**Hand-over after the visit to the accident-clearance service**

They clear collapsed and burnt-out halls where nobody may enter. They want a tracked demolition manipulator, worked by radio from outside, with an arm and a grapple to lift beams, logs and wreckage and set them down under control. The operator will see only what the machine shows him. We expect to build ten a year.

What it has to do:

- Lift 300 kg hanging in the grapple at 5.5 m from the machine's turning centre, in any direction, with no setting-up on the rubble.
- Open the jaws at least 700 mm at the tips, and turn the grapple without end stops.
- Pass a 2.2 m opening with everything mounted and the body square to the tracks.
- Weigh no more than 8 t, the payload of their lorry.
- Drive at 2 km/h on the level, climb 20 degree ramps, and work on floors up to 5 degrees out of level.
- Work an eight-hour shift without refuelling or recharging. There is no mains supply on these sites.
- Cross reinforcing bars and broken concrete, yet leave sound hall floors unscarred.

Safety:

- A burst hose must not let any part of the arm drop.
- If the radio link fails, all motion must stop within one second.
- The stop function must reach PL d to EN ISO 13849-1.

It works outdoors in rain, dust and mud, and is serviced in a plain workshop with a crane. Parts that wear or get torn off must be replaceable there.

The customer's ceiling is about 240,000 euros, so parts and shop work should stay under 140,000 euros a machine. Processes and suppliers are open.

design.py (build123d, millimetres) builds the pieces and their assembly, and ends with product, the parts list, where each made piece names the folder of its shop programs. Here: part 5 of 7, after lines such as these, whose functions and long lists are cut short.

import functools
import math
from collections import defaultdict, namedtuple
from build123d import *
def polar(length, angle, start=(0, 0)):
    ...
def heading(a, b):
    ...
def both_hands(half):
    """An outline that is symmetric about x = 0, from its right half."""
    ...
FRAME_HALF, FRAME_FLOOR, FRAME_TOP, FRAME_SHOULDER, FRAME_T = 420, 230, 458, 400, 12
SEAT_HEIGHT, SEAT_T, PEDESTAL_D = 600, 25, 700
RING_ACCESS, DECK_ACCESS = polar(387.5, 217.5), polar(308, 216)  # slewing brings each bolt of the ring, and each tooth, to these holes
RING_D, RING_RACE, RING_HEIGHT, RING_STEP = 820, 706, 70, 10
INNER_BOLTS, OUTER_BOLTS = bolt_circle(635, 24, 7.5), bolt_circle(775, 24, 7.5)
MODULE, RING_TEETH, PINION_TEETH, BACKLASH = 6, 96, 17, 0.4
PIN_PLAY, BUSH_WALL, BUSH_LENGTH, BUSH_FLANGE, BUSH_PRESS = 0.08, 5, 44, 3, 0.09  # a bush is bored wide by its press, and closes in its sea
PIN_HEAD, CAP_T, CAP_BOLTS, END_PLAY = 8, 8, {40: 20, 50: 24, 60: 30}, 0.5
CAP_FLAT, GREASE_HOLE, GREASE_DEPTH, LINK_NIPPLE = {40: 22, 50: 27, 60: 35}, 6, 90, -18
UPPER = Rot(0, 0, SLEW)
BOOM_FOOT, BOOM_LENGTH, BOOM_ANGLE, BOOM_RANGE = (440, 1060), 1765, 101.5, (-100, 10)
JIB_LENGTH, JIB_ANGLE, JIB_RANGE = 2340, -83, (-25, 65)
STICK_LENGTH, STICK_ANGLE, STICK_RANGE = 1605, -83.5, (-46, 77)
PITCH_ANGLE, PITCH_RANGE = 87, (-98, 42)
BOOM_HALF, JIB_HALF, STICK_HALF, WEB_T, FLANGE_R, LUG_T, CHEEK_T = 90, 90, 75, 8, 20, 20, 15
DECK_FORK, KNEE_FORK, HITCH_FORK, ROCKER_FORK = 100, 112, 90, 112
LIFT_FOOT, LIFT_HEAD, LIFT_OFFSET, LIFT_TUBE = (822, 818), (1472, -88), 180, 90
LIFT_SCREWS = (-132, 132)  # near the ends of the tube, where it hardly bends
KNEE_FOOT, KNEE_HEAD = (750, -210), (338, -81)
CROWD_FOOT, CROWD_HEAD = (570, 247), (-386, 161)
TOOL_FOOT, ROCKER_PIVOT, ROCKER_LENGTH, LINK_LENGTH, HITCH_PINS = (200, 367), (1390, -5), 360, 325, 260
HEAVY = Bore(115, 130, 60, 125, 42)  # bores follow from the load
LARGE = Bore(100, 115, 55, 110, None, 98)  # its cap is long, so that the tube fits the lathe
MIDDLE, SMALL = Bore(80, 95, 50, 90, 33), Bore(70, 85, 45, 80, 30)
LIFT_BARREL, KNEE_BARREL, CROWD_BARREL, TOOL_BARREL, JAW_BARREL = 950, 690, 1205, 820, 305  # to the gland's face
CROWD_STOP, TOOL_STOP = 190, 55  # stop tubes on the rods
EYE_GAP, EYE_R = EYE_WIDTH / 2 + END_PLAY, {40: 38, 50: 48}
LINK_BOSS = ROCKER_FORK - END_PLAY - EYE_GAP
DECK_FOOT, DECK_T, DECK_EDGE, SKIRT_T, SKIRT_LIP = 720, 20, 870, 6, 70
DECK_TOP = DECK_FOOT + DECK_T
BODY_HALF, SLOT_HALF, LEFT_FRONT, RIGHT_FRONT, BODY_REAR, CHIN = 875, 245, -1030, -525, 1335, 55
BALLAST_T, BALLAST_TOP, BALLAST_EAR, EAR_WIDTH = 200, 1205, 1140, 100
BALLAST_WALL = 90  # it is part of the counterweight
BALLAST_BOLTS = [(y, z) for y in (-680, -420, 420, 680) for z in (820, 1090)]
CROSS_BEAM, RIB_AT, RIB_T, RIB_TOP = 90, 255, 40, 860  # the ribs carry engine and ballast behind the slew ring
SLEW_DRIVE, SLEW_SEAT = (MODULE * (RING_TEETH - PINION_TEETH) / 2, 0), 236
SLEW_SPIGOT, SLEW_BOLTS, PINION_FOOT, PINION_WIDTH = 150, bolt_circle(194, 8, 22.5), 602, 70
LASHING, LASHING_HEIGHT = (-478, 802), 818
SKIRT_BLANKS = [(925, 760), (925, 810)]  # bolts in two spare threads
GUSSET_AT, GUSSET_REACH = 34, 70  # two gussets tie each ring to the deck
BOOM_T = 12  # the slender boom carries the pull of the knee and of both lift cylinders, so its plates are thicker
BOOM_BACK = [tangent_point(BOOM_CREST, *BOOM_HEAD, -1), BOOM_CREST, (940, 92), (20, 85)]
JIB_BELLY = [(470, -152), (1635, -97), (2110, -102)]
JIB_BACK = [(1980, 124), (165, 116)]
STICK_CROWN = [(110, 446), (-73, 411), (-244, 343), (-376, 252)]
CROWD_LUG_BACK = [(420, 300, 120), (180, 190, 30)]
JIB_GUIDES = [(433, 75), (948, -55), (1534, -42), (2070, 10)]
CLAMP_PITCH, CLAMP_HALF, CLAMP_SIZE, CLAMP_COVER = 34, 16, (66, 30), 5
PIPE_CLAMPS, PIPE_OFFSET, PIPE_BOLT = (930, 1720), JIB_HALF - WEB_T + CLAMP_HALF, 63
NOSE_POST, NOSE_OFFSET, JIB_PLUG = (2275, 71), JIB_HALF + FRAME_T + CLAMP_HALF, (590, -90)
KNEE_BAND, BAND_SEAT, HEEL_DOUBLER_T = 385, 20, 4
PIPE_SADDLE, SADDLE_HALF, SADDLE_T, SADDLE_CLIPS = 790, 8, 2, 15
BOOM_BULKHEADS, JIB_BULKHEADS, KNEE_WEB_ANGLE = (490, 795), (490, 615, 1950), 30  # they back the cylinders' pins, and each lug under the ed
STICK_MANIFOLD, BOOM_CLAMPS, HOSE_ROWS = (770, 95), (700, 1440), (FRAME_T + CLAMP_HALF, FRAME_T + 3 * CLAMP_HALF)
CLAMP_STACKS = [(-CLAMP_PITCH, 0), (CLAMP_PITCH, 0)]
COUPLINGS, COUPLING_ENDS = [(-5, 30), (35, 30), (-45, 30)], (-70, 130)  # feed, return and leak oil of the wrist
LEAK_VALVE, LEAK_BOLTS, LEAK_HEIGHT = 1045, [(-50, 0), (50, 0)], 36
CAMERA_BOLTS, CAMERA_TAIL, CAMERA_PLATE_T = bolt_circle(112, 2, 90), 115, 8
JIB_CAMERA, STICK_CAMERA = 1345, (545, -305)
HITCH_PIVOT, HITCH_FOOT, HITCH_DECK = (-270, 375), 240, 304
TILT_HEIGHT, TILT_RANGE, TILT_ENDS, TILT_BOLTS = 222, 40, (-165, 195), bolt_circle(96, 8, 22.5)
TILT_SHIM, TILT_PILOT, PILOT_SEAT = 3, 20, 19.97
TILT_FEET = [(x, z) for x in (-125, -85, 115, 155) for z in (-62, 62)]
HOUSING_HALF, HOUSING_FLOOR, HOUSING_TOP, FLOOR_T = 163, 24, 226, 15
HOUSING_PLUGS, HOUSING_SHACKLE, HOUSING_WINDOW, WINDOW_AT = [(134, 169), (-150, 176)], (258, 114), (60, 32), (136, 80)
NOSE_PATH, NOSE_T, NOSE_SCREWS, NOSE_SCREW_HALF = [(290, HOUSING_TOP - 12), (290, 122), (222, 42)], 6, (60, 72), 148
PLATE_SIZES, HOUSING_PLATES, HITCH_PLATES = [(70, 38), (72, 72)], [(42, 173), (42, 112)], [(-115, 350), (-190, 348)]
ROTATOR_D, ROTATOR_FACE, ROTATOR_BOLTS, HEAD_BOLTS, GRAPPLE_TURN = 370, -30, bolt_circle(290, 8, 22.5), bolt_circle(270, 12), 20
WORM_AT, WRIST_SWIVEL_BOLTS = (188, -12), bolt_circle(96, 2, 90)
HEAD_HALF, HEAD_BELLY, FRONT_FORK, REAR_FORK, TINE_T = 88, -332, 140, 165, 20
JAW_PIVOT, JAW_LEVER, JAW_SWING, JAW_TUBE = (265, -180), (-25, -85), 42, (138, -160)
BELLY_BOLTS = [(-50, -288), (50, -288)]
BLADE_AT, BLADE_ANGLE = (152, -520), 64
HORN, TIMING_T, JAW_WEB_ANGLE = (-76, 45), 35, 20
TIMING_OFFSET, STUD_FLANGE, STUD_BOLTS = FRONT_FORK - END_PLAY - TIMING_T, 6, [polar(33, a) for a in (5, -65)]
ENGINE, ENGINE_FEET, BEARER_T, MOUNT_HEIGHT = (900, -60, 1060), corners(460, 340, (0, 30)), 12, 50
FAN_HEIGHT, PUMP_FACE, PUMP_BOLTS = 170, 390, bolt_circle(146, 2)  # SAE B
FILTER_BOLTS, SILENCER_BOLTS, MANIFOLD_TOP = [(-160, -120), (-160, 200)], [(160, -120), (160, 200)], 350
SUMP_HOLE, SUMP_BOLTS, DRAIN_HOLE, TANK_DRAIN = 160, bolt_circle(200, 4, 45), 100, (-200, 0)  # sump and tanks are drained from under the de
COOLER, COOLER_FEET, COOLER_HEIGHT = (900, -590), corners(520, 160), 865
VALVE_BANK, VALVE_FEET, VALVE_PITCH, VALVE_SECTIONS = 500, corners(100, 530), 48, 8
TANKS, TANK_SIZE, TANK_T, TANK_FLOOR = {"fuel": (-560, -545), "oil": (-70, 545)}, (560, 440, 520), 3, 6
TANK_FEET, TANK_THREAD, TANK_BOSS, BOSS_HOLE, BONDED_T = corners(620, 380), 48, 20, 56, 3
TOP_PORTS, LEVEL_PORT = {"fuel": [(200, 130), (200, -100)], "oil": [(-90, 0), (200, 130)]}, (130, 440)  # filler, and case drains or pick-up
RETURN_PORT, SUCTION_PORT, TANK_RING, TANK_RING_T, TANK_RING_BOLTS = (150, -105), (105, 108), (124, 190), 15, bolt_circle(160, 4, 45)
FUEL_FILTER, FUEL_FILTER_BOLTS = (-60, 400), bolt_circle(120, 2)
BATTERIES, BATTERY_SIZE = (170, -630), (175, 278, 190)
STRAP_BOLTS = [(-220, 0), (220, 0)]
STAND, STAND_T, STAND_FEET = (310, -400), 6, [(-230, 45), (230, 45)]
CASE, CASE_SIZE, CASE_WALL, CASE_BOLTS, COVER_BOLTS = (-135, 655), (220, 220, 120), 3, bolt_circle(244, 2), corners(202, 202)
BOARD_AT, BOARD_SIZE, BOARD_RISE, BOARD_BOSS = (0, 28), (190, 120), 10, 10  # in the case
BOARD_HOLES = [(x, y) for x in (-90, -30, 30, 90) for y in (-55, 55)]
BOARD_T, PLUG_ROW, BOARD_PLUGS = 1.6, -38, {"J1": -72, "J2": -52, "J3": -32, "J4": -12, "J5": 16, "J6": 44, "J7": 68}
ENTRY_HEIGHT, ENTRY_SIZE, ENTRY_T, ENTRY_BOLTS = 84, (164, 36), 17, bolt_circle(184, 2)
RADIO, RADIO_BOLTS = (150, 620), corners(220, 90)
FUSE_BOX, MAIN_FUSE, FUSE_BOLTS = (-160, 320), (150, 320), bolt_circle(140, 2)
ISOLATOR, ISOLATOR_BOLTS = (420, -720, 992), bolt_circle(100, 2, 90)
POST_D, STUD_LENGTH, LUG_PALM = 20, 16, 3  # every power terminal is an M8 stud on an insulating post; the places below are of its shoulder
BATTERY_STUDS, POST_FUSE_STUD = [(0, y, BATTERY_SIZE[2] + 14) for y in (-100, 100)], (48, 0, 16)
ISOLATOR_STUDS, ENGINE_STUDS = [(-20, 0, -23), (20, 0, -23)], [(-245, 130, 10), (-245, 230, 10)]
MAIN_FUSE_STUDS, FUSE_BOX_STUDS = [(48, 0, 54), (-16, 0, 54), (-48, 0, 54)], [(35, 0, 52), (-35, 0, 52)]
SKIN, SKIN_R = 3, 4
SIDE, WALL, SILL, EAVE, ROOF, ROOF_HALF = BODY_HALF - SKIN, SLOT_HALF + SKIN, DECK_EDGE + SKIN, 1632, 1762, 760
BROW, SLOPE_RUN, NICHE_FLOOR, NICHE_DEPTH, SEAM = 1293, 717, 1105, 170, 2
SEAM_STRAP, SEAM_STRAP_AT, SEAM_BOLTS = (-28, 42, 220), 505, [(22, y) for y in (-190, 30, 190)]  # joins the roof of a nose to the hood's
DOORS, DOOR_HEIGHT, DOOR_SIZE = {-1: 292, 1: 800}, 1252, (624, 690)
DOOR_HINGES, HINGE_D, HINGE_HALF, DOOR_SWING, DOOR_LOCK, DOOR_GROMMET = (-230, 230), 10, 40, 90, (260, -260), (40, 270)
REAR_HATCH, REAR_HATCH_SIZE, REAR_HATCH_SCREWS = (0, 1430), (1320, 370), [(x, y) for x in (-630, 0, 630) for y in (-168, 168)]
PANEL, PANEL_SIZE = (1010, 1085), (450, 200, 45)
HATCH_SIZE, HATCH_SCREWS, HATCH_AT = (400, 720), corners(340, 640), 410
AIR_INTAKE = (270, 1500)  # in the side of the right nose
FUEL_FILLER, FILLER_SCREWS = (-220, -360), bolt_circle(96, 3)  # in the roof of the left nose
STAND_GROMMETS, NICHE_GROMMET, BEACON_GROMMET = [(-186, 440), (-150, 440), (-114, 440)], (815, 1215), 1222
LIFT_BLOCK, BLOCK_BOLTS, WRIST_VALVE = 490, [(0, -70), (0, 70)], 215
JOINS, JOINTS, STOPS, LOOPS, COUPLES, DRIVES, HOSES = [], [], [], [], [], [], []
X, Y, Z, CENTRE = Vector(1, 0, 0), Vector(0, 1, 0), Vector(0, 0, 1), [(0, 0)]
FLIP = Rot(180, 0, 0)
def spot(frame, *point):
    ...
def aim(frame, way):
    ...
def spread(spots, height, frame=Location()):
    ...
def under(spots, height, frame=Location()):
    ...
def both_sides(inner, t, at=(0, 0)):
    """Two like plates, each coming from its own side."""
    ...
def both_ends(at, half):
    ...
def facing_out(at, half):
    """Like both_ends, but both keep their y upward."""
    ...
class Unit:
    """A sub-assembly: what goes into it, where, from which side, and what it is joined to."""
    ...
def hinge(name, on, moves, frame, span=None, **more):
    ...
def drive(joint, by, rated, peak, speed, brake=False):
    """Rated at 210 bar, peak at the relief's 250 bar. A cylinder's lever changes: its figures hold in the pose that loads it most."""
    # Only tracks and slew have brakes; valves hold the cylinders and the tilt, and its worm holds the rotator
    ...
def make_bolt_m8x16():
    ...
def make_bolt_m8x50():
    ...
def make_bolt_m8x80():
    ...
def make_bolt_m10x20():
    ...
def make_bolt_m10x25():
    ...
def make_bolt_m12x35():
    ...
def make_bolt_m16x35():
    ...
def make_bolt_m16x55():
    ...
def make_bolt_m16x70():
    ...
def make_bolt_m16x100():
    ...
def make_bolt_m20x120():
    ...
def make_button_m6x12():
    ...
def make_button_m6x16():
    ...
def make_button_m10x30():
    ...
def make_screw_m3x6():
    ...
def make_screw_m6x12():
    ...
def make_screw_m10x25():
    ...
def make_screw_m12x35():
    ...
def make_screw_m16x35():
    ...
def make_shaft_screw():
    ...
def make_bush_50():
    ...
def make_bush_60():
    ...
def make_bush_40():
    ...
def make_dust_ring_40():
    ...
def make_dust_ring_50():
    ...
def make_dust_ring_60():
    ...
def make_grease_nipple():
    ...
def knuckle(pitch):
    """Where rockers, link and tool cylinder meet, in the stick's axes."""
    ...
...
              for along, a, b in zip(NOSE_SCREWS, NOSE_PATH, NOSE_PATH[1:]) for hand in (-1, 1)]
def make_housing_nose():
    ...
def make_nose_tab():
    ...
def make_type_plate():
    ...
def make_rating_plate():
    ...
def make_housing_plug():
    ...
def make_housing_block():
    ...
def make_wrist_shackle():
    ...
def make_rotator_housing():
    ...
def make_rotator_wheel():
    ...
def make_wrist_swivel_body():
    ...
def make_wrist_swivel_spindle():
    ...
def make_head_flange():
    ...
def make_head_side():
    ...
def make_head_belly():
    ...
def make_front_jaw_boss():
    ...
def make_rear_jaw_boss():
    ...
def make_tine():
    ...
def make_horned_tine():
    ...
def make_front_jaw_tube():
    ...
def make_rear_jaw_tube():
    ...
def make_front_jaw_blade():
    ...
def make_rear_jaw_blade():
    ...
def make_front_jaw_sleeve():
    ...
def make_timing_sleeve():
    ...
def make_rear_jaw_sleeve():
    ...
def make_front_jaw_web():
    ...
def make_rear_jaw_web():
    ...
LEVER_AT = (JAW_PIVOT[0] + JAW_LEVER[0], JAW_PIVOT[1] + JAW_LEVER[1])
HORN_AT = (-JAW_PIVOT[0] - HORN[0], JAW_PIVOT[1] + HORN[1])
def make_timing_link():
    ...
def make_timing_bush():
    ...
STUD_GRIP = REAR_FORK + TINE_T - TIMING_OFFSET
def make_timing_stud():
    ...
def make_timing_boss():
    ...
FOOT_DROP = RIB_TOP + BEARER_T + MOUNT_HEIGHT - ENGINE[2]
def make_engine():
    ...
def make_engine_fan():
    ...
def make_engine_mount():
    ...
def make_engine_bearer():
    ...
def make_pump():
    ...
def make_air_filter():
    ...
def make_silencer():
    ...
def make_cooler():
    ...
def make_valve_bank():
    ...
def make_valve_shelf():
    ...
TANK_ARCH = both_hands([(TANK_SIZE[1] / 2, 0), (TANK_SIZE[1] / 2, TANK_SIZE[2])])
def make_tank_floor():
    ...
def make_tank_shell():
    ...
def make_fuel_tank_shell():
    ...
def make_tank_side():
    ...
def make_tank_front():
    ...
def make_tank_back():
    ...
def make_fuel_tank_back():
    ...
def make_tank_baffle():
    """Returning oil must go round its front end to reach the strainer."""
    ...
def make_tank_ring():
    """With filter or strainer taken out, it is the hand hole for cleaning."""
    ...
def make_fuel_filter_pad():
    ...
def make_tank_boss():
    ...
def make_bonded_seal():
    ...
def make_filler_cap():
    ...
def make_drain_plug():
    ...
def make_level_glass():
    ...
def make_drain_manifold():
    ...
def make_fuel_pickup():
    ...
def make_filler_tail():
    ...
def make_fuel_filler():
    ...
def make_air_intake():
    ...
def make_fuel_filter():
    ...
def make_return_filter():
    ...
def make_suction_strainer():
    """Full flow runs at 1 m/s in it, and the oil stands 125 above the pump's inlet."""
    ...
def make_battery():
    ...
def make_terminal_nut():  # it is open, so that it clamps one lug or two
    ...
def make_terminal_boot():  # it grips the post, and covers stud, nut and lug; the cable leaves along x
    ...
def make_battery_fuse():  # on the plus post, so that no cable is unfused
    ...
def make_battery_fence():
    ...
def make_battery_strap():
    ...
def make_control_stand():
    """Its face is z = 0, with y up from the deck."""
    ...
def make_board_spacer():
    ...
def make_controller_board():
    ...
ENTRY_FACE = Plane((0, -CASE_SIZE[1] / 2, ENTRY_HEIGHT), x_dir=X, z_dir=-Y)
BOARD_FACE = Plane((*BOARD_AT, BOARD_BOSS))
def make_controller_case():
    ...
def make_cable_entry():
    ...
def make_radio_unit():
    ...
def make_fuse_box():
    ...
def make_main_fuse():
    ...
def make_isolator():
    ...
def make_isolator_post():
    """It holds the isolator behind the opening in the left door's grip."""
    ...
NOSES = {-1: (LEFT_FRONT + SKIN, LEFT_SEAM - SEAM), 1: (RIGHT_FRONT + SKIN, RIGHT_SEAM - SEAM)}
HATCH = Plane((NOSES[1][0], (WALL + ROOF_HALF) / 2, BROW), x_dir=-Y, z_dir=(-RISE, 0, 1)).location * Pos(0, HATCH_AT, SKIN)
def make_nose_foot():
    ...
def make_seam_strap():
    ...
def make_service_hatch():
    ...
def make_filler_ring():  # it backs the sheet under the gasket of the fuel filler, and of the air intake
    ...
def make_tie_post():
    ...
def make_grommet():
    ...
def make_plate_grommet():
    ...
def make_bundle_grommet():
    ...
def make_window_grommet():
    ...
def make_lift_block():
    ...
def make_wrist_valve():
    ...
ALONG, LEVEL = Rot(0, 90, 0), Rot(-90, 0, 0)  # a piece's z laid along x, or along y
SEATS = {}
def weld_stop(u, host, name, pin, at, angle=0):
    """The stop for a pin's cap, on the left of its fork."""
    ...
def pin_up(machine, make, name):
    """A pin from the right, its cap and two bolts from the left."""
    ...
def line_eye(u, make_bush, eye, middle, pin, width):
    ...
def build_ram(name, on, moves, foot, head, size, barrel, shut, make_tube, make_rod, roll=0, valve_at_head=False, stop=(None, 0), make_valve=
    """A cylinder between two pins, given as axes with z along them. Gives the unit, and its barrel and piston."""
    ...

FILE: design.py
def build_deck(machine, ring):
    u, across, lengthwise = Unit("deck", "deck", UPPER), Plane.YZ.location, Plane.XZ.location
    plate = u.put(make_deck_plate, Pos(0, 0, DECK_FOOT))
    u.put(make_slew_drive_seat, Pos(*SLEW_DRIVE, DECK_FOOT), weld=plate)
    u.put(make_deck_ring, Pos(0, 0, DECK_FOOT) * FLIP, weld=plate)
    cheeks = u.within(ARM).put(make_deck_cheek, *both_sides(DECK_FORK, LUG_T), weld=plate)
    u.within(ARM).put(make_lift_pin_tube, Pos(*LIFT_FOOT, EYE_GAP - LIFT_OFFSET), weld=cheeks)
    tubes = u.within(ARM).put(make_foot_pin_tube, *both_ends(BOOM_FOOT, DECK_FORK), weld=tuple(cheeks))
    weld_stop(u.within(ARM), tubes[1:], "boom foot", MAIN_PIN, BOOM_FOOT)
    u.put(make_swivel_stop, Pos(0, 0, DECK_TOP), weld=cheeks)
    beam = u.put(make_cross_beam, Pos(CROSS_BEAM, 0) * across, way=Y, weld=plate + cheeks)
    ribs = u.put(make_deck_rib, Pos(0, -RIB_AT) * lengthwise, Pos(0, RIB_AT + RIB_T) * lengthwise, way=Y, weld=plate + beam)
    u.put(make_ballast_wall, Pos(BODY_REAR - BALLAST_WALL, 0) * across, weld=plate + ribs)
    rings = []
    for hand, front, make_skirt, make_chin in ((-1, LEFT_FRONT, make_left_skirt, make_left_chin), (1, RIGHT_FRONT, make_right_skirt, make_right_chin)):
        skirt = u.put(make_skirt, way=hand * Y, weld=plate)
        face = Plane((front + CHIN, hand * (BODY_HALF - SKIRT_T + SLOT_HALF) / 2, DECK_FOOT), x_dir=-Y, z_dir=(DECK_FOOT - DECK_EDGE, 0, -CHIN))
        u.put(make_chin, face.location, weld=skirt)
        rings += [Plane((max(x, front + 200), hand * BODY_HALF, LASHING_HEIGHT), x_dir=-hand * X, z_dir=hand * Y).location for x in LASHING]
        for seat in (ring * Pos(0, 0, -SKIRT_T - FRAME_T) for ring in rings[-2:]):
            backing = u.put(make_lashing_plate, seat, way=-Z, far=120, weld=skirt + plate)
            u.put(make_lashing_gusset, *(seat * Pos(x, 0) * ALONG for x in (-GUSSET_AT, GUSSET_AT)), way=X, far=120, weld=backing + plate)
    weld_brackets(u, plate, ribs)
    weld_ties(u, beam, Z, beam_left=((CROSS_BEAM + FRAME_T / 2, -190, RIB_TOP), Y), beam_right=((CROSS_BEAM + FRAME_T / 2, 90, RIB_TOP), Y))
    weld_ties(u.within(ARM), cheeks[:1], Z, make_tie_post, cheek=((120, 890, DECK_FORK + LUG_T), Vector(polar(1, 28))))
    u.put(make_deck_plug, Pos(*DECK_ACCESS, DECK_TOP), press=plate)
    u.put(make_lift_block, Pos(-LIFT_BLOCK, 0, DECK_TOP), far=500)
    u.put(make_screw_m10x25, *spread(BLOCK_BOLTS, DECK_TOP + 10, Pos(-LIFT_BLOCK, 0)), far=500)
    machine.take(u)

    u = machine.within(UPPER, "deck")
    machine.put(make_bolt_m16x100, *((p, [105 * Z, math.copysign(1600, p.position.X) * X]) for p in under(OUTER_BOLTS, SEAT_HEIGHT + RING_STEP)), body="deck")
    slew = Unit("slew drive", "deck", UPPER * Pos(*SLEW_DRIVE, DECK_TOP))
    by = slew.put(make_slew_drive) + slew.put(make_slew_shaft, body="slew pinion", with_last=True)
    end = Pos(0, 0, PINION_FOOT - DECK_TOP)
    pinion = slew.put(make_slew_pinion, end, way=-Z, body="slew pinion")
    slew.put(make_pinion_washer, end * FLIP, body="slew pinion")
    slew.put(make_bolt_m16x35, end * FLIP * Pos(0, 0, WEB_T), body="slew pinion")
    u.take(slew)
    u.put(make_screw_m12x35, *spread(SLEW_BOLTS, DECK_TOP + 20, Pos(*SLEW_DRIVE)))
    hinge("slew pinion", "deck", "slew pinion", slew.frame)
    COUPLES.append({"follows": "slew pinion", "drive": "slew", "ratio": -RING_TEETH / PINION_TEETH, "between": pinion + ring})
    drive("slew", by, 10000, 12000, 48, brake=True)  # 32 cm3 give 107 N m at 210 bar; through the unit's 20:1 and the ring's 96:17, 84% of it arrive
    return rings


def build_ballast(machine, rings):
    u, across = Unit("ballast", "deck", UPPER), Plane.YZ.location
    slab = u.put(make_ballast, Pos(BODY_REAR, 0) * across)
    u.put(make_ballast_ear, *(Pos(0, y) * Plane.XZ.location for y in (EAR_WIDTH - BODY_HALF, BODY_HALF)), way=-X, weld=slab)
    machine.take(u, X)
    u = machine.within(UPPER, "deck")
    u.put(make_bolt_m20x120, *(Pos(BODY_REAR - BALLAST_WALL, y, z) * Rot(0, -90, 0) for y, z in BALLAST_BOLTS), far=140)
    u.put(make_bolt_m8x16, *(Pos(x, hand * BODY_HALF, z) * Rot(-90 * hand, 0, 0) for hand in (-1, 1) for x, z in SKIRT_BLANKS))
    u.put(make_lashing_ring, *rings)
    u.put(make_bolt_m16x70, *(ring * Pos(0, 0, 28) for ring in rings))
    u.put(make_lock_nut_m16, *(ring * Pos(0, 0, -SKIRT_T - FRAME_T) * FLIP for ring in rings), far=100)


ARM = UPPER * Plane((0, 0, 0), x_dir=-X, z_dir=Y).location
BOOM = ARM * Pos(*BOOM_FOOT) * Rot(0, 0, BOOM_ANGLE)
JIB = BOOM * Pos(BOOM_LENGTH, 0) * Rot(0, 0, JIB_ANGLE)
STICK = JIB * Pos(JIB_LENGTH, 0) * Rot(0, 0, STICK_ANGLE)
HITCH = STICK * Pos(STICK_LENGTH, 0) * Rot(0, 0, PITCH_ANGLE)
KNUCKLE = knuckle(PITCH_ANGLE)
ROCKER = STICK * Pos(*ROCKER_PIVOT) * Rot(0, 0, heading(ROCKER_PIVOT, KNUCKLE))
LINK = STICK * Pos(*KNUCKLE) * Rot(0, 0, heading(KNUCKLE, polar(HITCH_PINS, PITCH_ANGLE, (STICK_LENGTH, 0))))
LEFT_FACE = Plane((0, 0, 0), x_dir=-Y, z_dir=X).location  # for guides that stand on a left web
COUPLING_PLACE = Pos(*STICK_MANIFOLD, -STICK_HALF) * LEFT_FACE
BUNDLE_GUIDES = [Pos(*at, -JIB_HALF - CHEEK_T * (at == JIB_GUIDES[3])) * LEFT_FACE for at in JIB_GUIDES]
BAND = Pos(0, 0, KNEE_BAND) * ALONG  # on the knee cylinder, with its seat to the left
CAMERAS = {}


def hang_camera(u, name, place):
    CAMERAS[name] = (u.put(make_camera, place, way=[-0.5 * Z, -200 * X, -300 * Z])[0], u.frame * place)
    u.put(make_screw_m6x12, *under(CAMERA_BOLTS, -6, place), way=[20 * Z, -400 * X])


def bush_up(u, pin, seat, at, fork):
    make_bush, make_ring = {40: (make_bush_40, make_dust_ring_40), 50: (make_bush_50, make_dust_ring_50), 60: (make_bush_60, make_dust_ring_60)}[pin]
    u.put(make_bush, *both_ends(at, fork - END_PLAY), press=seat)
    u.put(make_ring, *both_ends(at, fork - (END_PLAY + BUSH_FLANGE) / 2))


def clamp_hoses(u, seat, tiers, make_bolt):
    """The clamps open, so that a hose is laid in with its ends crimped on."""
    for k in range(tiers):
        u.put(make_hose_clamp, seat * Pos(0, 0, 2 * k * CLAMP_HALF), far=100)
        u.put(make_hose_clamp, seat * Pos(0, 0, 2 * (k + 1) * CLAMP_HALF) * FLIP, way=-Z, far=100)
    u.put(make_clamp_cover, seat * Pos(0, 0, 2 * tiers * CLAMP_HALF), far=100)
    u.put(make_bolt, seat * Pos(0, 0, 2 * tiers * CLAMP_HALF + CLAMP_COVER), far=100)


def build_boom():
    u = Unit("boom", "boom", BOOM)
    web = u.put(make_boom_web, Pos(0, 0, -BOOM_HALF))
    foot, head = u.put(make_boom_foot_boss, weld=web), u.put(make_boom_head_boss, Pos(BOOM_LENGTH, 0), weld=web)
    tube = u.put(make_lift_pin_tube, Pos(*LIFT_HEAD, EYE_GAP - LIFT_OFFSET), weld=web)
    front, back = u.put(make_boom_front, weld=web + head), u.put(make_boom_back, weld=web + head)
    for make in (make_boom_lower_bulkhead, make_boom_upper_bulkhead):
        u.put(make, weld=web + front + back)
    right = u.put(make_boom_web, Pos(0, 0, BOOM_HALF - BOOM_T), weld=foot + head + tube + front + back)
    weld_ties(u, right, Z, make_tie_post, boom_foot=((380, 40, BOOM_HALF), X), boom_head=((1380, 60, BOOM_HALF), X))
    weld_ties(u, right, Z, boom_middle=((880, 50, BOOM_HALF), X))  # between the pivots the cable lies against the web
    lugs = u.put(make_knee_lug, *both_sides(EYE_GAP, LUG_T), weld=front)
    weld_stop(u, lugs[1:], "knee foot", LUG_PIN, KNEE_FOOT)
    plates = [seat_on(BOOM_BACK, x) * ALONG * LEVEL for x in BOOM_CLAMPS]
    u.put(make_clamp_plate, *plates, weld=back)
    for seat in (p for plate in plates for p in spread(CLAMP_STACKS, FRAME_T, plate)):
        clamp_hoses(u, seat, 2, make_bolt_m8x80)
    bush_up(u, 60, foot, (0, 0), DECK_FORK)
    bush_up(u, 60, head, (BOOM_LENGTH, 0), KNEE_FORK)
    return u


def build_jib():
    u, nose = Unit("jib", "jib", JIB), (JIB_LENGTH, 0)
    webs = u.put(make_jib_web, Pos(0, 0, JIB_HALF - WEB_T))
    belly, back = u.put(make_jib_belly, way=-Z, weld=webs), u.put(make_jib_back, way=-Z, weld=webs)
    for make in (make_jib_rear_bulkhead, make_jib_middle_bulkhead, make_jib_front_bulkhead):
        u.put(make, way=-Z, weld=webs + belly + back)
    brace = u.put(make_knee_web, Pos(*KNEE_HEAD) * Rot(0, 0, KNEE_WEB_ANGLE) * LEVEL, way=Y, weld=webs)
    webs = tuple(webs + u.put(make_jib_web, Pos(0, 0, -JIB_HALF), way=-Z, weld=belly + back + brace))
    lugs = u.put(make_crowd_lug, *both_sides(EYE_GAP, LUG_T), weld=back)
    u.put(make_lifting_eye, seat_on(CROWD_LUG_BACK, 325) * Pos(0, 0, -EYE_GAP - LUG_T / 2), way=Y, weld=lugs[1:])
    knee = u.put(make_right_knee_cheek, weld=webs[:1]) + u.put(make_left_knee_cheek, way=-Z, weld=webs[1:])
    cheeks = u.put(make_nose_cheek, *both_sides(JIB_HALF, CHEEK_T), weld=webs)
    heads = u.put(make_knee_pin_tube, *both_ends(KNEE_HEAD, EYE_GAP), weld=tuple(knee))
    JOINS.extend([*brace, tube, "weld"] for tube in heads)
    noses = u.put(make_nose_pin_tube, *both_ends(nose, JIB_HALF - WEB_T), weld=tuple(cheeks))
    for pair, *seat in ((knee, "knee", KNEE_PIN, (0, 0)), (heads, "knee head", HITCH_PIN, KNEE_HEAD), (lugs, "crowd foot", LUG_PIN, CROWD_FOOT), (noses, "elbow", MAIN_PIN, nose)):
        weld_stop(u, pair[1:], *seat)
    u.put(make_bundle_guide, *BUNDLE_GUIDES, way=Y, weld=(*webs[1:] * 3, cheeks[1]))
    posts = [seat_on(JIB_BACK, x) * p for x in PIPE_CLAMPS for p in facing_out((0, 0), PIPE_OFFSET - CLAMP_HALF - FRAME_T / 2)]
    u.put(make_pipe_post, *posts, way=Y, weld=back)
    posts += facing_out(NOSE_POST, JIB_HALF + FRAME_T / 2)
    u.put(make_pipe_post, *posts[-2:], way=Y, weld=webs)
    u.put(make_jib_plug, *both_ends(JIB_PLUG, JIB_HALF), weld=webs)
    weld_ties(u, webs[:1], Z, make_tie_post, jib_rear=((520, 50, JIB_HALF), X), jib_nose=((1900, 50, JIB_HALF), X))
    weld_ties(u, webs[:1], Z, jib_first=((860, 50, JIB_HALF), X), jib_middle=((1210, 50, JIB_HALF), X), jib_last=((1560, 50, JIB_HALF), X))
    weld_ties(u.within(JIB * seat_on(JIB_BELLY, 980)), belly, Y, jib_belly=((0, 0, 65), -X))
    camera = seat_on(JIB_BELLY, JIB_CAMERA) * Pos(0, CAMERA_PLATE_T) * Rot(90, 0, 0)
    u.put(make_camera_plate, camera, way=-Z, weld=belly)
    for post in posts:
        clamp_hoses(u, post * Pos(0, PIPE_BOLT, FRAME_T / 2), 1, make_bolt_m8x50)
    u.put(make_bundle_grommet, *(guide * Pos(0, 42, SKIRT_T / 2) for guide in BUNDLE_GUIDES), far=60)
    hang_camera(u, "jib", camera)
    return u


def build_stick():
    u, nose = Unit("stick", "stick", STICK), (STICK_LENGTH, 0)
    left = u.put(make_stick_web, Pos(0, 0, -STICK_HALF))
    seats = [u.put(make, Pos(*at), weld=left) for make, at in ((make_stick_boss, (0, 0)), (make_rocker_boss, ROCKER_PIVOT), (make_hitch_boss, nose))]
    back, front, crown = (u.put(make, weld=left) for make in (make_stick_back, make_stick_front, make_stick_crown))
    right = u.put(make_stick_web, Pos(0, 0, STICK_HALF - WEB_T), weld=sum(seats, back + front + crown))
    u.put(make_heel_doubler, *both_sides(STICK_HALF, HEEL_DOUBLER_T), weld=(*right, *left))
    for name, at, angle in (("crowd head", CROWD_HEAD, 80), ("tool foot", TOOL_FOOT, 100)):
        tubes = u.put(make_stick_pin_tube, *both_ends(at, EYE_GAP), weld=(*right, *left))
        weld_stop(u, tubes[1:], name, HEEL_PIN, at, angle)
    u.put(make_lifting_eye, seat_on(STICK_CROWN, 35), way=Y, weld=crown)
    u.put(make_stick_doubler, *both_sides(STICK_HALF, SKIRT_T), weld=(*right, *left))
    u.put(make_coupling_plate, COUPLING_PLACE, way=Y, weld=left)
    weld_ties(u, right, Z, make_tie_post, stick_heel=((400, 50, STICK_HALF), X), stick_middle=((880, 0, STICK_HALF), Vector(polar(1, -45))))
    camera = Plane((*STICK_CAMERA, 0), x_dir=Y, z_dir=-X).location
    u.put(make_camera_plate, camera, weld=u.put(make_camera_stalk, way=-Y, weld=back))
    bush_up(u, 60, seats[0], (0, 0), JIB_HALF - WEB_T)
    bush_up(u, 50, seats[1], ROCKER_PIVOT, ROCKER_FORK)
    bush_up(u, 50, seats[2], nose, HITCH_FORK)
    u.put(make_quick_coupling, *spread(COUPLINGS, 0, COUPLING_PLACE), way=[100 * Z, 200 * Y])
    u.put(make_leak_valve, LEAK_SEAT)
    u.put(make_screw_m6x12, *spread(LEAK_BOLTS, 6, LEAK_SEAT))
    hang_camera(u, "stick", camera)
    return u


def build_link():
    u, end = Unit("tool link", "tool link", LINK), (LINK_LENGTH, 0)
    seat = u.put(make_hitch_boss, Pos(*end))
    sides = u.put(make_link_side, *both_sides(66, FRAME_T), weld=seat)
    u.put(make_link_face, Pos(0, 42) * LEVEL, Pos(0, -42) * Rot(90, 0, 0), weld=sides)
    mouths = [Rot(0, 0, a) * place for a, place in zip((0, 180), both_ends((0, 0), EYE_GAP))]
    bosses = u.put(make_link_boss, *mouths, weld=tuple(sides))
    for mouth, eye in zip(mouths, bosses):
        line_eye(u, make_eye_bush_50, [eye], mouth * Pos(0, 0, LINK_BOSS / 2), 50, LINK_BOSS)
    u.put(make_grease_nipple, *(mouth * Pos(0, 40, LINK_BOSS / 2 + LINK_NIPPLE) * LEVEL for mouth in mouths))
    bush_up(u, 50, seat, end, HITCH_FORK)
    return u


def build_arm(machine):
    hinge("boom", "deck", "boom", BOOM, BOOM_RANGE)
    hinge("jib", "boom", "jib", JIB, JIB_RANGE)
    hinge("stick", "jib", "stick", STICK, STICK_RANGE)
    hinge("pitch", "stick", "hitch", HITCH, PITCH_RANGE)
    hinge("rocker", "stick", "rockers", ROCKER)
    hinge("tool link", "rockers", "tool link", LINK)
    LOOPS.append({"between": ["tool link", "hitch"], "at": spot(HITCH, HITCH_PINS, 0), "axis": aim(HITCH, Z)})

    machine.take(build_boom(), X)
    pin_up(machine, make_main_pin, "boom foot")
    knee, by = build_ram("knee", "boom", "jib", BOOM * Pos(*KNEE_FOOT), JIB * Pos(*KNEE_HEAD), HEAVY, KNEE_BARREL, KNEE_SHUT, make_knee_barrel, make_knee_rod, 180)
    knee.put(make_barrel_band, BAND, clamp=by[:1])
    knee.put(make_barrel_strap, BAND * FLIP)
    knee.put(make_bolt_m8x16, *under(BAND_EARS, -7, BAND))
    clamp_hoses(knee, BAND * Pos(0, 0, HEAVY.tube / 2 + BAND_SEAT), 1, make_bolt_m8x50)
    SEATS["knee band"] = knee.frame * BAND * Pos(0, 0, HEAVY.tube / 2 + BAND_SEAT + CLAMP_HALF) * LEVEL
    machine.take(knee, -Y)
    pin_up(machine, make_lug_pin, "knee foot")
    machine.take(build_jib(), Y)
    pin_up(machine, make_knee_pin, "knee")
    pin_up(machine, make_hitch_pin, "knee head")
    drive("jib", by, 41000, 48000, 15)
    for name, side in (("left lift", -1), ("right lift", 1)):
        lift, by = build_ram(name, "deck", "boom", ARM * Pos(*LIFT_FOOT, side * LIFT_OFFSET), BOOM * Pos(*LIFT_HEAD, side * LIFT_OFFSET),
                             MIDDLE, LIFT_BARREL, LIFT_SHUT, make_lift_barrel, make_lift_rod, 180)
        seat = Pos(0, 0, PIPE_SADDLE) * Rot(0, 0, 180)
        saddle = lift.put(make_pipe_saddle, seat, way=Y, far=100)
        lift.put(make_saddle_clip, *(seat * Pos(0, 0, z) for z in (-SADDLE_CLIPS, SADDLE_CLIPS)), way="opened", clamp=by[:1] + saddle)
        machine.take(lift, -side * X, 300)
    for body, frame in (("deck", ARM * Pos(*LIFT_FOOT)), ("boom", BOOM * Pos(*LIFT_HEAD))):
        SEATS[body] = (frame * Rot(0, 0, 90), body, LIFT_PIN)
        seat = pin_up(machine, make_lift_pin, body)
        seat.put(make_shaft_screw, *(Pos((PIN_PLAY - LIFT_PIN.d) / 2 - 20, 0, z) * Rot(0, -90, 0) for z in LIFT_SCREWS), far=100)
    drive("boom", by, 63000, 75000, 15)

    crowd, by = build_ram("crowd", "jib", "stick", JIB * Pos(*CROWD_FOOT), STICK * Pos(*CROWD_HEAD), LARGE, CROWD_BARREL, CROWD_SHUT,
                          make_crowd_barrel, make_crowd_rod, 0, True, (make_crowd_stop_tube, CROWD_STOP), make_crowd_holding_valve, nipples=0)
    machine.take(crowd, Y)
    pin_up(machine, make_lug_pin, "crowd foot")
    machine.take(build_stick(), Y)
    pin_up(machine, make_main_pin, "elbow")
    pin_up(machine, make_heel_pin, "crowd head")
    drive("stick", by, 22000, 26000, 20)
    tool, by = build_ram("tool", "stick", "rockers", STICK * Pos(*TOOL_FOOT), LINK, SMALL, TOOL_BARREL, TOOL_SHUT,
                         make_tool_barrel, make_tool_rod, -90, True, (make_tool_stop_tube, TOOL_STOP), nipples=0)
    machine.take(tool, Y)
    pin_up(machine, make_heel_pin, "tool foot")
    drive("pitch", by, 5900, 7000, 40)
    machine.take(build_link(), Vector(1, 1, 0))
    left = Unit("left rocker", "rockers", ROCKER)
    rocker = left.put(make_rocker, Pos(0, 0, -ROCKER_FORK - LUG_T))
    for name, x in (("rocker", 0), ("knuckle", ROCKER_LENGTH)):
        weld_stop(left, rocker, name, ROCKER_PIN, (x, 0), 50)
    machine.take(left, -Z)
    machine.within(ROCKER, left.body).put(make_rocker, Pos(0, 0, ROCKER_FORK))
    for name in ("rocker", "knuckle"):
        pin_up(machine, make_rocker_pin, name)


TOOL = HITCH * Pos(-HITCH_PIVOT[0], -HITCH_PIVOT[1])
GRAPPLE = TOOL * Rot(0, GRAPPLE_TURN, 0)


def build_jaw(name, frame, fork, tines, sleeves, make_tube, make_blade, make_web):
    u = Unit(name, name, frame)
    tube = u.put(make_tube, Pos(*JAW_TUBE))
    sides = [u.put(make, place, weld=tube)[0] for make, place in zip(tines, both_sides(fork, TINE_T))]
    u.put(make_blade, Pos(*BLADE_AT) * Rot(0, 0, BLADE_ANGLE - 90) * ALONG, weld=sides)
    web = u.put(make_web, Pos(*JAW_LEVER) * Rot(0, 0, JAW_WEB_ANGLE) * LEVEL, weld=sides)
    for make, place, side in zip(sleeves, both_ends(JAW_LEVER, EYE_GAP), sides):
        u.put(make, place, way=-X, weld=web + [side] * (make is not make_timing_sleeve))
    return u, sides


def build_grapple(wrist):
    head = Unit("grapple head", "grapple head", GRAPPLE)
    face = Pos(0, ROTATOR_FACE - FLOOR_T) * LEVEL
    flange = head.put(make_head_flange, face)
    sides = head.put(make_head_side, *both_sides(HEAD_HALF, FRAME_T), weld=flange)
    pivots = both_hands([JAW_PIVOT])
    seats = [head.put(make, Pos(*at), far=400, weld=sides) for make, at in zip((make_front_jaw_boss, make_rear_jaw_boss), pivots)]
    for seat, at, fork in zip(seats, pivots, (FRONT_FORK, REAR_FORK)):
        bush_up(head, 40, seat, at, fork)
    wrist.take(head, -Y)
    fitted = wrist.within(GRAPPLE, head.body)
    fitted.put(make_bolt_m12x35, *under(HEAD_BOLTS, 0, face))

    ahead, behind = GRAPPLE * Pos(*JAW_PIVOT), GRAPPLE * Rot(0, 180, 0) * Pos(*JAW_PIVOT)
    timing = GRAPPLE * Pos(*LEVER_AT, TIMING_OFFSET) * Rot(0, 0, heading(LEVER_AT, HORN_AT))
    stud = GRAPPLE * Pos(*HORN_AT, TIMING_OFFSET)
    hinge("jaws", head.body, "front jaw", ahead, (-JAW_SWING, 0))
    hinge("rear jaw", head.body, "rear jaw", behind)
    hinge("timing link", "front jaw", "timing link", timing)
    LOOPS.append({"between": ["timing link", "rear jaw"], "at": spot(stud, 0, 0, TIMING_T / 2), "axis": aim(stud, Z)})
    ram, by = build_ram("jaw", "rear jaw", "front jaw", GRAPPLE * Pos(-LEVER_AT[0], LEVER_AT[1]), GRAPPLE * Pos(*LEVER_AT),
                        MIDDLE, JAW_BARREL, JAW_SHUT, make_jaw_barrel, make_jaw_rod, valve_at_head=True, make_valve=make_jaw_holding_valve, pin=40)
    wrist.take(ram, -Y)
    drive("jaws", by, 3000, 3600, 18)
    link = Unit("timing link", "timing link", timing)
    bar = link.put(make_timing_link)
    for x in (0, math.dist(LEVER_AT, HORN_AT)):
        line_eye(link, make_timing_bush, bar, Pos(x, 0, TIMING_T / 2), 40, TIMING_T)
    wrist.take(link, Z, 300)
    rear, (rear_left, horned) = build_jaw("rear jaw", behind, REAR_FORK, (make_tine, make_horned_tine), [make_rear_jaw_sleeve] * 2,
                                          make_rear_jaw_tube, make_rear_jaw_blade, make_rear_jaw_web)
    rear.within(stud).put(make_timing_boss, Pos(0, 0, TIMING_T + END_PLAY), way=Y, weld=[horned])
    front, (_, front_left) = build_jaw("front jaw", ahead, FRONT_FORK, [make_tine] * 2, (make_timing_sleeve, make_front_jaw_sleeve),
                                       make_front_jaw_tube, make_front_jaw_blade, make_front_jaw_web)
    for jaw, left, hand, make, pin in ((front, front_left, 1, make_front_jaw_pin, FRONT_JAW_PIN), (rear, rear_left, -1, make_rear_jaw_pin, REAR_JAW_PIN)):
        pins = {f"{jaw.name} pivot": JAW_PIVOT, f"{jaw.name} lever": LEVER_AT}
        for name, (x, y) in pins.items():
            weld_stop(jaw.within(GRAPPLE), [left], name, pin, (hand * x, y), 90 * hand)
        wrist.take(jaw, -Y)
        for name in pins:
            pin_up(wrist, make, name)
    horn = wrist.within(stud * Pos(0, 0, STUD_GRIP), "rear jaw")
    horn.put(make_timing_stud)
    horn.put(make_bolt_m8x16, *spread([(-x, y) for x, y in STUD_BOLTS], STUD_FLANGE))
    horn.put(make_grease_nipple, Pos(0, 0, STUD_FLANGE))
    belly = Unit("head belly", head.body, GRAPPLE)
    belly.put(make_nut_m10, *(p * FLIP for at in BELLY_BOLTS for p in both_ends(at, HEAD_HALF - SKIRT_T)), far=40, weld=belly.put(make_head_belly, ALONG))
    wrist.take(belly, -Y)
    fitted.put(make_button_m10x30, *(p for at in BELLY_BOLTS for p in both_ends(at, HEAD_HALF + FRAME_T)))

def build_wrist(machine):
    u, floor = Unit("wrist", "wrist housing", TOOL), Pos(0, HOUSING_FLOOR) * LEVEL
    plate = u.put(make_housing_floor, floor)
    faces = [Pos(TILT_ENDS[0], TILT_HEIGHT) * Rot(0, -90, 0), Pos(TILT_ENDS[1] + TILT_SHIM, TILT_HEIGHT) * ALONG]
    ends = u.put(make_housing_end, *faces, way=Y, weld=plate)
    sides = tuple(u.put(make_housing_side, *both_sides(HOUSING_HALF, FRAME_T), weld=plate + ends))
    u.put(make_nut_m16, Pos(*HOUSING_SHACKLE, -HOUSING_HALF) * Rot(0, 0, 50), far=60, weld=[sides[1]])
    u.put(make_nose_tab, *(seat * Pos(0, 0, -NOSE_T - WEB_T) for seat in NOSE_SEATS), weld=sides * 2)
    for make, at in (*((make_housing_plug, at) for at in HOUSING_PLUGS), (make_housing_block, (240, 165))):
        u.put(make, *both_ends(at, HOUSING_HALF + FRAME_T), weld=sides)
    u.put(make_window_grommet, Pos(*WINDOW_AT, HOUSING_HALF))
    shackle = Pos(*HOUSING_SHACKLE, -HOUSING_HALF - FRAME_T) * Rot(0, 180, 0)
    u.put(make_wrist_shackle, shackle)
    u.put(make_bolt_m16x55, shackle * Pos(0, 0, 28))
    rotator = u.put(make_rotator_housing, Rot(0, -45, 0), way=-Y) + u.put(make_rotator_wheel, Rot(0, GRAPPLE_TURN, 0), body="grapple head", with_last=True)
    u.put(make_screw_m16x35, *spread(ROTATOR_BOLTS, FLOOR_T, floor))
    u.put(make_wrist_swivel_body, floor * Pos(0, 0, FLOOR_T))
    u.put(make_wrist_swivel_spindle, floor * Pos(0, 0, FLOOR_T) * Rot(0, 0, GRAPPLE_TURN), body="grapple head", with_last=True)
    u.put(make_bolt_m10x25, *spread(WRIST_SWIVEL_BOLTS, FLOOR_T + 12, floor))
    tilt = u.put(make_tilt_actuator, Pos(0, TILT_HEIGHT), way=Y, body="hitch") + u.put(make_tilt_shaft, Pos(0, TILT_HEIGHT), with_last=True)
    u.put(make_tilt_shim, faces[1] * Pos(0, 0, -TILT_SHIM), way=Y)
    u.put(make_tilt_pilot, *(face * Pos(0, 0, FLOOR_T) for face in faces), press=tuple(ends))
    u.put(make_screw_m16x35, *(p for face in faces for p in spread(TILT_BOLTS, FLOOR_T, face)))
    nose = Unit("housing nose", u.body, TOOL)
    weld_ties(nose, nose.put(make_housing_nose), Y, wrist_hoses=((NOSE_PATH[0][0] - NOSE_T / 2, 152, 0), X))
    u.take(nose, X, 300)
    u.put(make_button_m6x16, *NOSE_SEATS)
    hitch = Unit("hitch", "hitch", TOOL)
    deck = hitch.put(make_hitch_deck, Pos(0, HITCH_DECK) * LEVEL)
    cheeks = hitch.put(make_hitch_side, *both_sides(HITCH_FORK, LUG_T), weld=deck)
    hitch.put(make_hitch_front, Pos(260, 0) * ALONG, weld=deck + cheeks)
    weld_ties(hitch, cheeks[:1], Z, make_tie_post, hitch=((90, 385, HITCH_FORK + LUG_T), X))
    weld_ties(hitch, cheeks[1:], -Z, make_tie_post, hitch_hoses=((90, 385, -HITCH_FORK - LUG_T), X))
    for name, x in (("hitch", 0), ("link", HITCH_PINS)):
        weld_stop(hitch.within(HITCH), cheeks[1:], name, HITCH_PIN, (x, 0))
    for unit, host, half, spots in ((u, sides[1], HOUSING_HALF + FRAME_T, HOUSING_PLATES), (hitch, cheeks[1], HITCH_FORK + LUG_T, HITCH_PLATES)):
        for make, at in zip((make_type_plate, make_rating_plate), spots):
            unit.put(make, Pos(*at, -half) * FLIP, glue=[host])
    u.take(hitch, Y)
    u.put(make_bolt_m16x35, *spread(TILT_FEET, FLOOR_T, Pos(0, HITCH_DECK) * LEVEL), body="hitch")
    valve = Pos(WRIST_VALVE, HITCH_DECK + FLOOR_T) * LEVEL
    u.put(make_wrist_valve, valve, body="hitch")
    u.put(make_screw_m10x25, *spread(BLOCK_BOLTS, 10, valve), body="hitch")
    hinge("tilt", "hitch", u.body, TOOL * Pos(0, TILT_HEIGHT) * ALONG, (-TILT_RANGE, TILT_RANGE))
    hinge("rotate", u.body, "grapple head", TOOL * LEVEL)
    drive("tilt", tilt, 6700, 8000, 25)
    drive("rotate", rotator, 3400, 4100, 36)
    build_grapple(u)
    machine.take(u, -Y)
    for name in ("hitch", "link"):
        pin_up(machine, make_hitch_pin, name)


STAND_FACE = UPPER * Pos(*STAND, DECK_TOP) * Plane.XZ.location
ISOLATOR_FACE = Pos(*ISOLATOR) * Plane.XZ.location
BANK = UPPER * Pos(VALVE_BANK, 0, RIB_TOP + DECK_T)
BATTERY_PLACES = [Pos(BATTERIES[0] + side * BATTERY_SIZE[0] / 2, BATTERIES[1], DECK_TOP) for side in (-1, 1)]


def studs_on(copy, frame, shoulders, axis, **leads):
    """Axes on each stud's shoulder, with x the way its cable leaves, and how many lugs it takes."""
    return {name: (copy, frame * Plane(at, x_dir=out, z_dir=axis).location, 1 + (name == "minus")) for at, (name, out) in zip(shoulders, leads.items())}


EARTHED = ("minus", "earth", "box_return")
TERMINALS = (studs_on("Battery-1", UPPER * BATTERY_PLACES[0], BATTERY_STUDS, Z, link_from=-Y, minus=Y)
             | studs_on("Battery-2", UPPER * BATTERY_PLACES[1], BATTERY_STUDS, Z, link_to=-Y, post=X)
             | studs_on("Battery fuse-1", UPPER * BATTERY_PLACES[1] * Pos(*BATTERY_STUDS[1]), [POST_FUSE_STUD], Z, plus=-Y)
             | studs_on("Isolator-1", UPPER * ISOLATOR_FACE, ISOLATOR_STUDS, -Z, switch_in=-X, switch_out=X)
             | studs_on("Main fuse-1", STAND_FACE * Pos(*MAIN_FUSE), MAIN_FUSE_STUDS, Z, fuse_in=-Y, to_starter=Y, to_box=-X)
             | studs_on("Fuse box-1", STAND_FACE * Pos(*FUSE_BOX), FUSE_BOX_STUDS, Z, box_feed=X, box_return=-X)
             | studs_on("Engine-1", UPPER * Pos(*ENGINE), ENGINE_STUDS, -X, starter=-Y, earth=Z))


def weld_brackets(u, plate, ribs):
    u.put(make_engine_bearer, *(Pos(ENGINE[0] + x, 0, RIB_TOP) for x, y in ENGINE_FEET if y > 0), weld=ribs)
    u.put(make_valve_shelf, Pos(VALVE_BANK, 0, RIB_TOP), weld=ribs)
    u.put(make_battery_fence, Pos(*BATTERIES, DECK_TOP), weld=plate)
    u.put(make_isolator_post, ISOLATOR_FACE, way=Y, weld=plate)
    weld_ties(u, plate, Z, make_tie_post, panel_deck=((560, -760, DECK_TOP), X))


def build_tank(name, at):
    u, across, oil = Unit(f"{name} tank", "deck", UPPER * Pos(*at, DECK_TOP + TANK_FLOOR)), Plane.YZ.location, name == "oil"
    end = TANK_SIZE[0] / 2 - 8
    top, rear = Pos(0, 0, TANK_SIZE[2] + TANK_T), Pos(end, 0) * across
    floor = u.put(make_tank_floor, Pos(0, 0, -TANK_FLOOR))
    back = u.put(make_tank_back if oil else make_fuel_tank_back, rear * Pos(0, 0, -TANK_T), weld=floor)
    if oil:
        u.put(make_tank_baffle, Pos(end - TANK_T, 0) * Plane.XZ.location, way=Y, weld=floor + back)
    shell = u.put(make_tank_shell if oil else make_fuel_tank_shell, across, way=Y, far=600, weld=floor + back)
    front = u.put(make_tank_front, Pos(-end, 0) * across, way=-Z, weld=floor + shell)
    u.put(make_tank_side, Pos(0, TANK_ARCH[3][0] - TANK_T / 2) * Plane.XZ.location, weld=floor + back + shell + front)
    ports = spread(TOP_PORTS[name], 0, top) + spread([LEVEL_PORT], 0, rear) + under([TANK_DRAIN], -TANK_FLOOR)
    u.put(make_tank_boss, *ports, weld=(*shell * 2, *back, *floor))
    if oil:
        rings = (top * Pos(*RETURN_PORT), rear * Pos(*SUCTION_PORT))
        u.put(make_tank_ring, *rings, weld=(*shell, *back))
        for make, ring in zip((make_return_filter, make_suction_strainer), rings):
            u.put(make, ring * Pos(0, 0, TANK_RING_T), far=350)
            u.put(make_bolt_m10x25, *spread(TANK_RING_BOLTS, TANK_RING_T + 12, ring))
    else:
        seat = rear * Pos(*FUEL_FILTER)
        u.put(make_fuel_filter_pad, seat, weld=back)
        u.put(make_fuel_filter, seat * Pos(0, 0, FRAME_T))
        u.put(make_bolt_m8x16, *spread(FUEL_FILTER_BOLTS, FRAME_T + 6, seat))
    tops = (make_filler_cap, make_drain_manifold) if oil else (make_filler_tail, make_fuel_pickup)  # oil is filled through the hatch, fuel from outside
    for make, port in zip((*tops, make_level_glass, make_drain_plug), ports):
        u.put(make_bonded_seal, port * Pos(0, 0, TANK_BOSS))
        u.put(make, port * Pos(0, 0, TANK_BOSS + BONDED_T), far=600)
    return u


def build_electrics():
    u = Unit("control stand", "deck", STAND_FACE)
    stand = u.put(make_control_stand)
    weld_ties(u, stand, Z, panel_top=((-55, 385, 0), -Y), panel_foot=((150, 50, 0), X), starter_lead=((255, 445, 0), X), earth_lead=((260, 105, 0), X))
    weld_ties(u, stand, -Z, drives=((-10, 440, -STAND_T), X), governor_lead=((230, 500, -STAND_T), X), arm_top=((-20, 690, -STAND_T), -X), arm_down=((-170, 320, -STAND_T), -Y))
    u.put(make_plate_grommet, *spread(STAND_GROMMETS, 0))
    for make, at, bolts in ((make_controller_case, CASE, CASE_BOLTS), (make_radio_unit, RADIO, RADIO_BOLTS),
                            (make_fuse_box, FUSE_BOX, FUSE_BOLTS), (make_main_fuse, MAIN_FUSE, FUSE_BOLTS)):
        u.put(make, Pos(*at))
        u.put(make_screw_m6x12, *spread(bolts, 6, Pos(*at)))
    board, entry = (Pos(*CASE) * face.location for face in (BOARD_FACE, ENTRY_FACE))
    u.put(make_board_spacer, *spread(BOARD_HOLES, 0, board))
    u.put(make_controller_board, board * Pos(0, 0, BOARD_RISE))
    u.put(make_screw_m3x6, *spread(BOARD_HOLES, BOARD_RISE + BOARD_T, board))
    u.put(make_cable_entry, entry, far=100)
    u.put(make_screw_m6x12, *spread(ENTRY_BOLTS, 4, entry), far=100)
    return u


def build_power_unit(machine):
    u, engine = machine.within(UPPER, "deck"), Unit("power unit", "deck", UPPER * Pos(*ENGINE))
    engine.put(make_engine)
    engine.put(make_engine_fan, Pos(0, -325, FAN_HEIGHT) * Plane.XZ.location, with_last=True)
    engine.put(make_pump, Pos(0, PUMP_FACE) * LEVEL)
    engine.put(make_screw_m12x35, *spread(PUMP_BOLTS, PUMP_FACE + 15, LEVEL))
    for make, bolts in ((make_air_filter, FILTER_BOLTS), (make_silencer, SILENCER_BOLTS)):
        engine.put(make, Pos(0, 0, MANIFOLD_TOP))
        engine.put(make_bolt_m10x25, *spread(bolts, MANIFOLD_TOP + 8))
    u.put(make_engine_mount, *spread(ENGINE_FEET, RIB_TOP + BEARER_T, Pos(*ENGINE[:2])))
    u.take(engine)
    u.put(make_bolt_m10x25, *((Pos(ENGINE[0] + x, ENGINE[1] + y, ENGINE[2] + FOOT_DROP + 15), [30 * Z, x / 4 * X, 900 * Z]) for x, y in ENGINE_FEET))
    u.put(make_sump_cover, Pos(*ENGINE[:2], DECK_FOOT - SKIRT_T), way=-Z, far=100)
    u.put(make_bolt_m10x20, *under(SUMP_BOLTS, DECK_FOOT - SKIRT_T, Pos(*ENGINE[:2])), far=100)
    u.put(make_cooler, Pos(*COOLER, DECK_TOP), way=[5 * Z, -60 * Y, 1100 * Z])
    u.put(make_bolt_m10x25, *((Pos(COOLER[0] + x, COOLER[1] + y, DECK_TOP + 8), [30 * Z, x / 5 * X, 1100 * Z]) for x, y in COOLER_FEET))
    u.within(BANK).put(make_valve_bank, way=[200 * Z, -120 * X, 900 * Z])
    u.within(BANK).put(make_bolt_m10x25, *spread(VALVE_FEET, 12), far=900)
    for name, at in TANKS.items():
        u.take(build_tank(name, at))
        u.put(make_bolt_m10x25, *spread(TANK_FEET, DECK_TOP + TANK_FLOOR, Pos(*at)), far=900)
    for battery in BATTERY_PLACES:
        u.put(make_battery, battery, far=900)
    u.put(make_battery_strap, Pos(*BATTERIES, DECK_TOP) * Plane.XZ.location, way=Y, far=900)
    u.put(make_bolt_m10x20, *spread(STRAP_BOLTS, DECK_TOP + TANK_T, Pos(*BATTERIES)), far=900)
    u.put(make_battery_fuse, BATTERY_PLACES[1] * Pos(*BATTERY_STUDS[1]))
    u.put(make_isolator, ISOLATOR_FACE)
    u.put(make_screw_m6x12, *spread(ISOLATOR_BOLTS, 6, ISOLATOR_FACE))
    u.take(build_electrics(), Y, 1000)
    u.put(make_bolt_m10x20, *spread(STAND_FEET, DECK_TOP + STAND_T, Pos(*STAND)), far=1000)
    for name, (copy, place, lugs) in TERMINALS.items():
        u.within(place).put(make_terminal_nut, Pos(0, 0, lugs * LUG_PALM), far=30)
        if name not in EARTHED:
            u.within(place).put(make_terminal_boot, far=30, press=[copy])


def on_side(hand, x, z):
    """Axes on the inside of the hood's side, with z outward."""
    return Plane((x, hand * SIDE, z), x_dir=-hand * X, z_dir=hand * Y).location


HINGE_PLACES = [Pos(-(DOOR_SIZE[0] + SEAM) / 2, y, SKIN + HINGE_D / 2) * LEVEL for y in DOOR_HINGES]
REAR_FACE = Pos(BODY_REAR, *REAR_HATCH) * Plane.YZ.location
PANEL_FACE = on_side(-1, *PANEL) * Pos(0, 0, -PANEL_SIZE[2])


def seam_place(hand):
    return Pos(NOSES[hand][1], hand * SEAM_STRAP_AT, ROOF)


def build_nose(name, hand, make_face, make_side, make_wall, make_niche):
    u = Unit(f"{name} nose", "deck", UPPER)
    face = u.put(make_face)
    filler = Pos(*FUEL_FILLER, ROOF + SKIN)
    if hand > 0:
        u.put(make_nut_m6, *under(HATCH_SCREWS, -SKIN, HATCH), weld=face)
    else:
        u.put(make_filler_ring, filler * Pos(0, 0, -SKIN) * FLIP, weld=face)
    side = u.put(make_side, way=hand * Y, weld=face)
    u.put(make_nut_m8, *spread([at for at in hood_bolts(hand) if at[0] < NOSES[hand][1]], SILL), far=100, weld=side)
    niche = u.put(make_niche, way=-X + 0.1 * Z, weld=face + side)
    camera = Pos(NOSES[hand][0] - 20, hand * (ROOF_HALF + SKIN + 70), BROW - 10)
    u.put(make_camera_plate, camera, way=-X, weld=niche)
    rear = NOSES[hand][1]
    weld_ties(u, face, -Z, **{f"{name}_roof": ((rear - 60, hand * 480, ROOF), -X)})
    weld_ties(u, side, -hand * Y, far=700, **{f"{name}_side": ((rear - 450, hand * SIDE, 1300), -X)})
    wall = u.put(make_wall, Pos(0, hand * (WALL - SKIN / 2) + SKIN / 2) * Plane.XZ.location, way=hand * Z, weld=face)
    u.put(make_nose_foot, *spread(nose_feet(hand), DECK_TOP), way=-Z, weld=wall)
    u.put(make_seam_strap, seam_place(hand), way=X, weld=face)
    intake = on_side(hand, *AIR_INTAKE) * Pos(0, 0, SKIN)
    if hand > 0:
        u.put(make_filler_ring, intake * Pos(0, 0, -SKIN) * FLIP, way=[50 * Z, -300 * X], weld=side)
    u.put(make_grommet, Pos(NOSES[hand][0] + NICHE_DEPTH, hand * NICHE_GROMMET[0], NICHE_GROMMET[1]) * ALONG)
    hang_camera(u, name, camera)
    if hand > 0:
        u.put(make_service_hatch, HATCH)
        u.put(make_button_m6x12, *spread(HATCH_SCREWS, SKIN, HATCH))
        u.put(make_air_intake, intake)
        u.put(make_button_m6x16, *spread(FILLER_SCREWS, 6, intake))
    else:
        u.put(make_fuel_filler, filler)
        u.put(make_button_m6x16, *spread(FILLER_SCREWS, 6, filler))
    return u
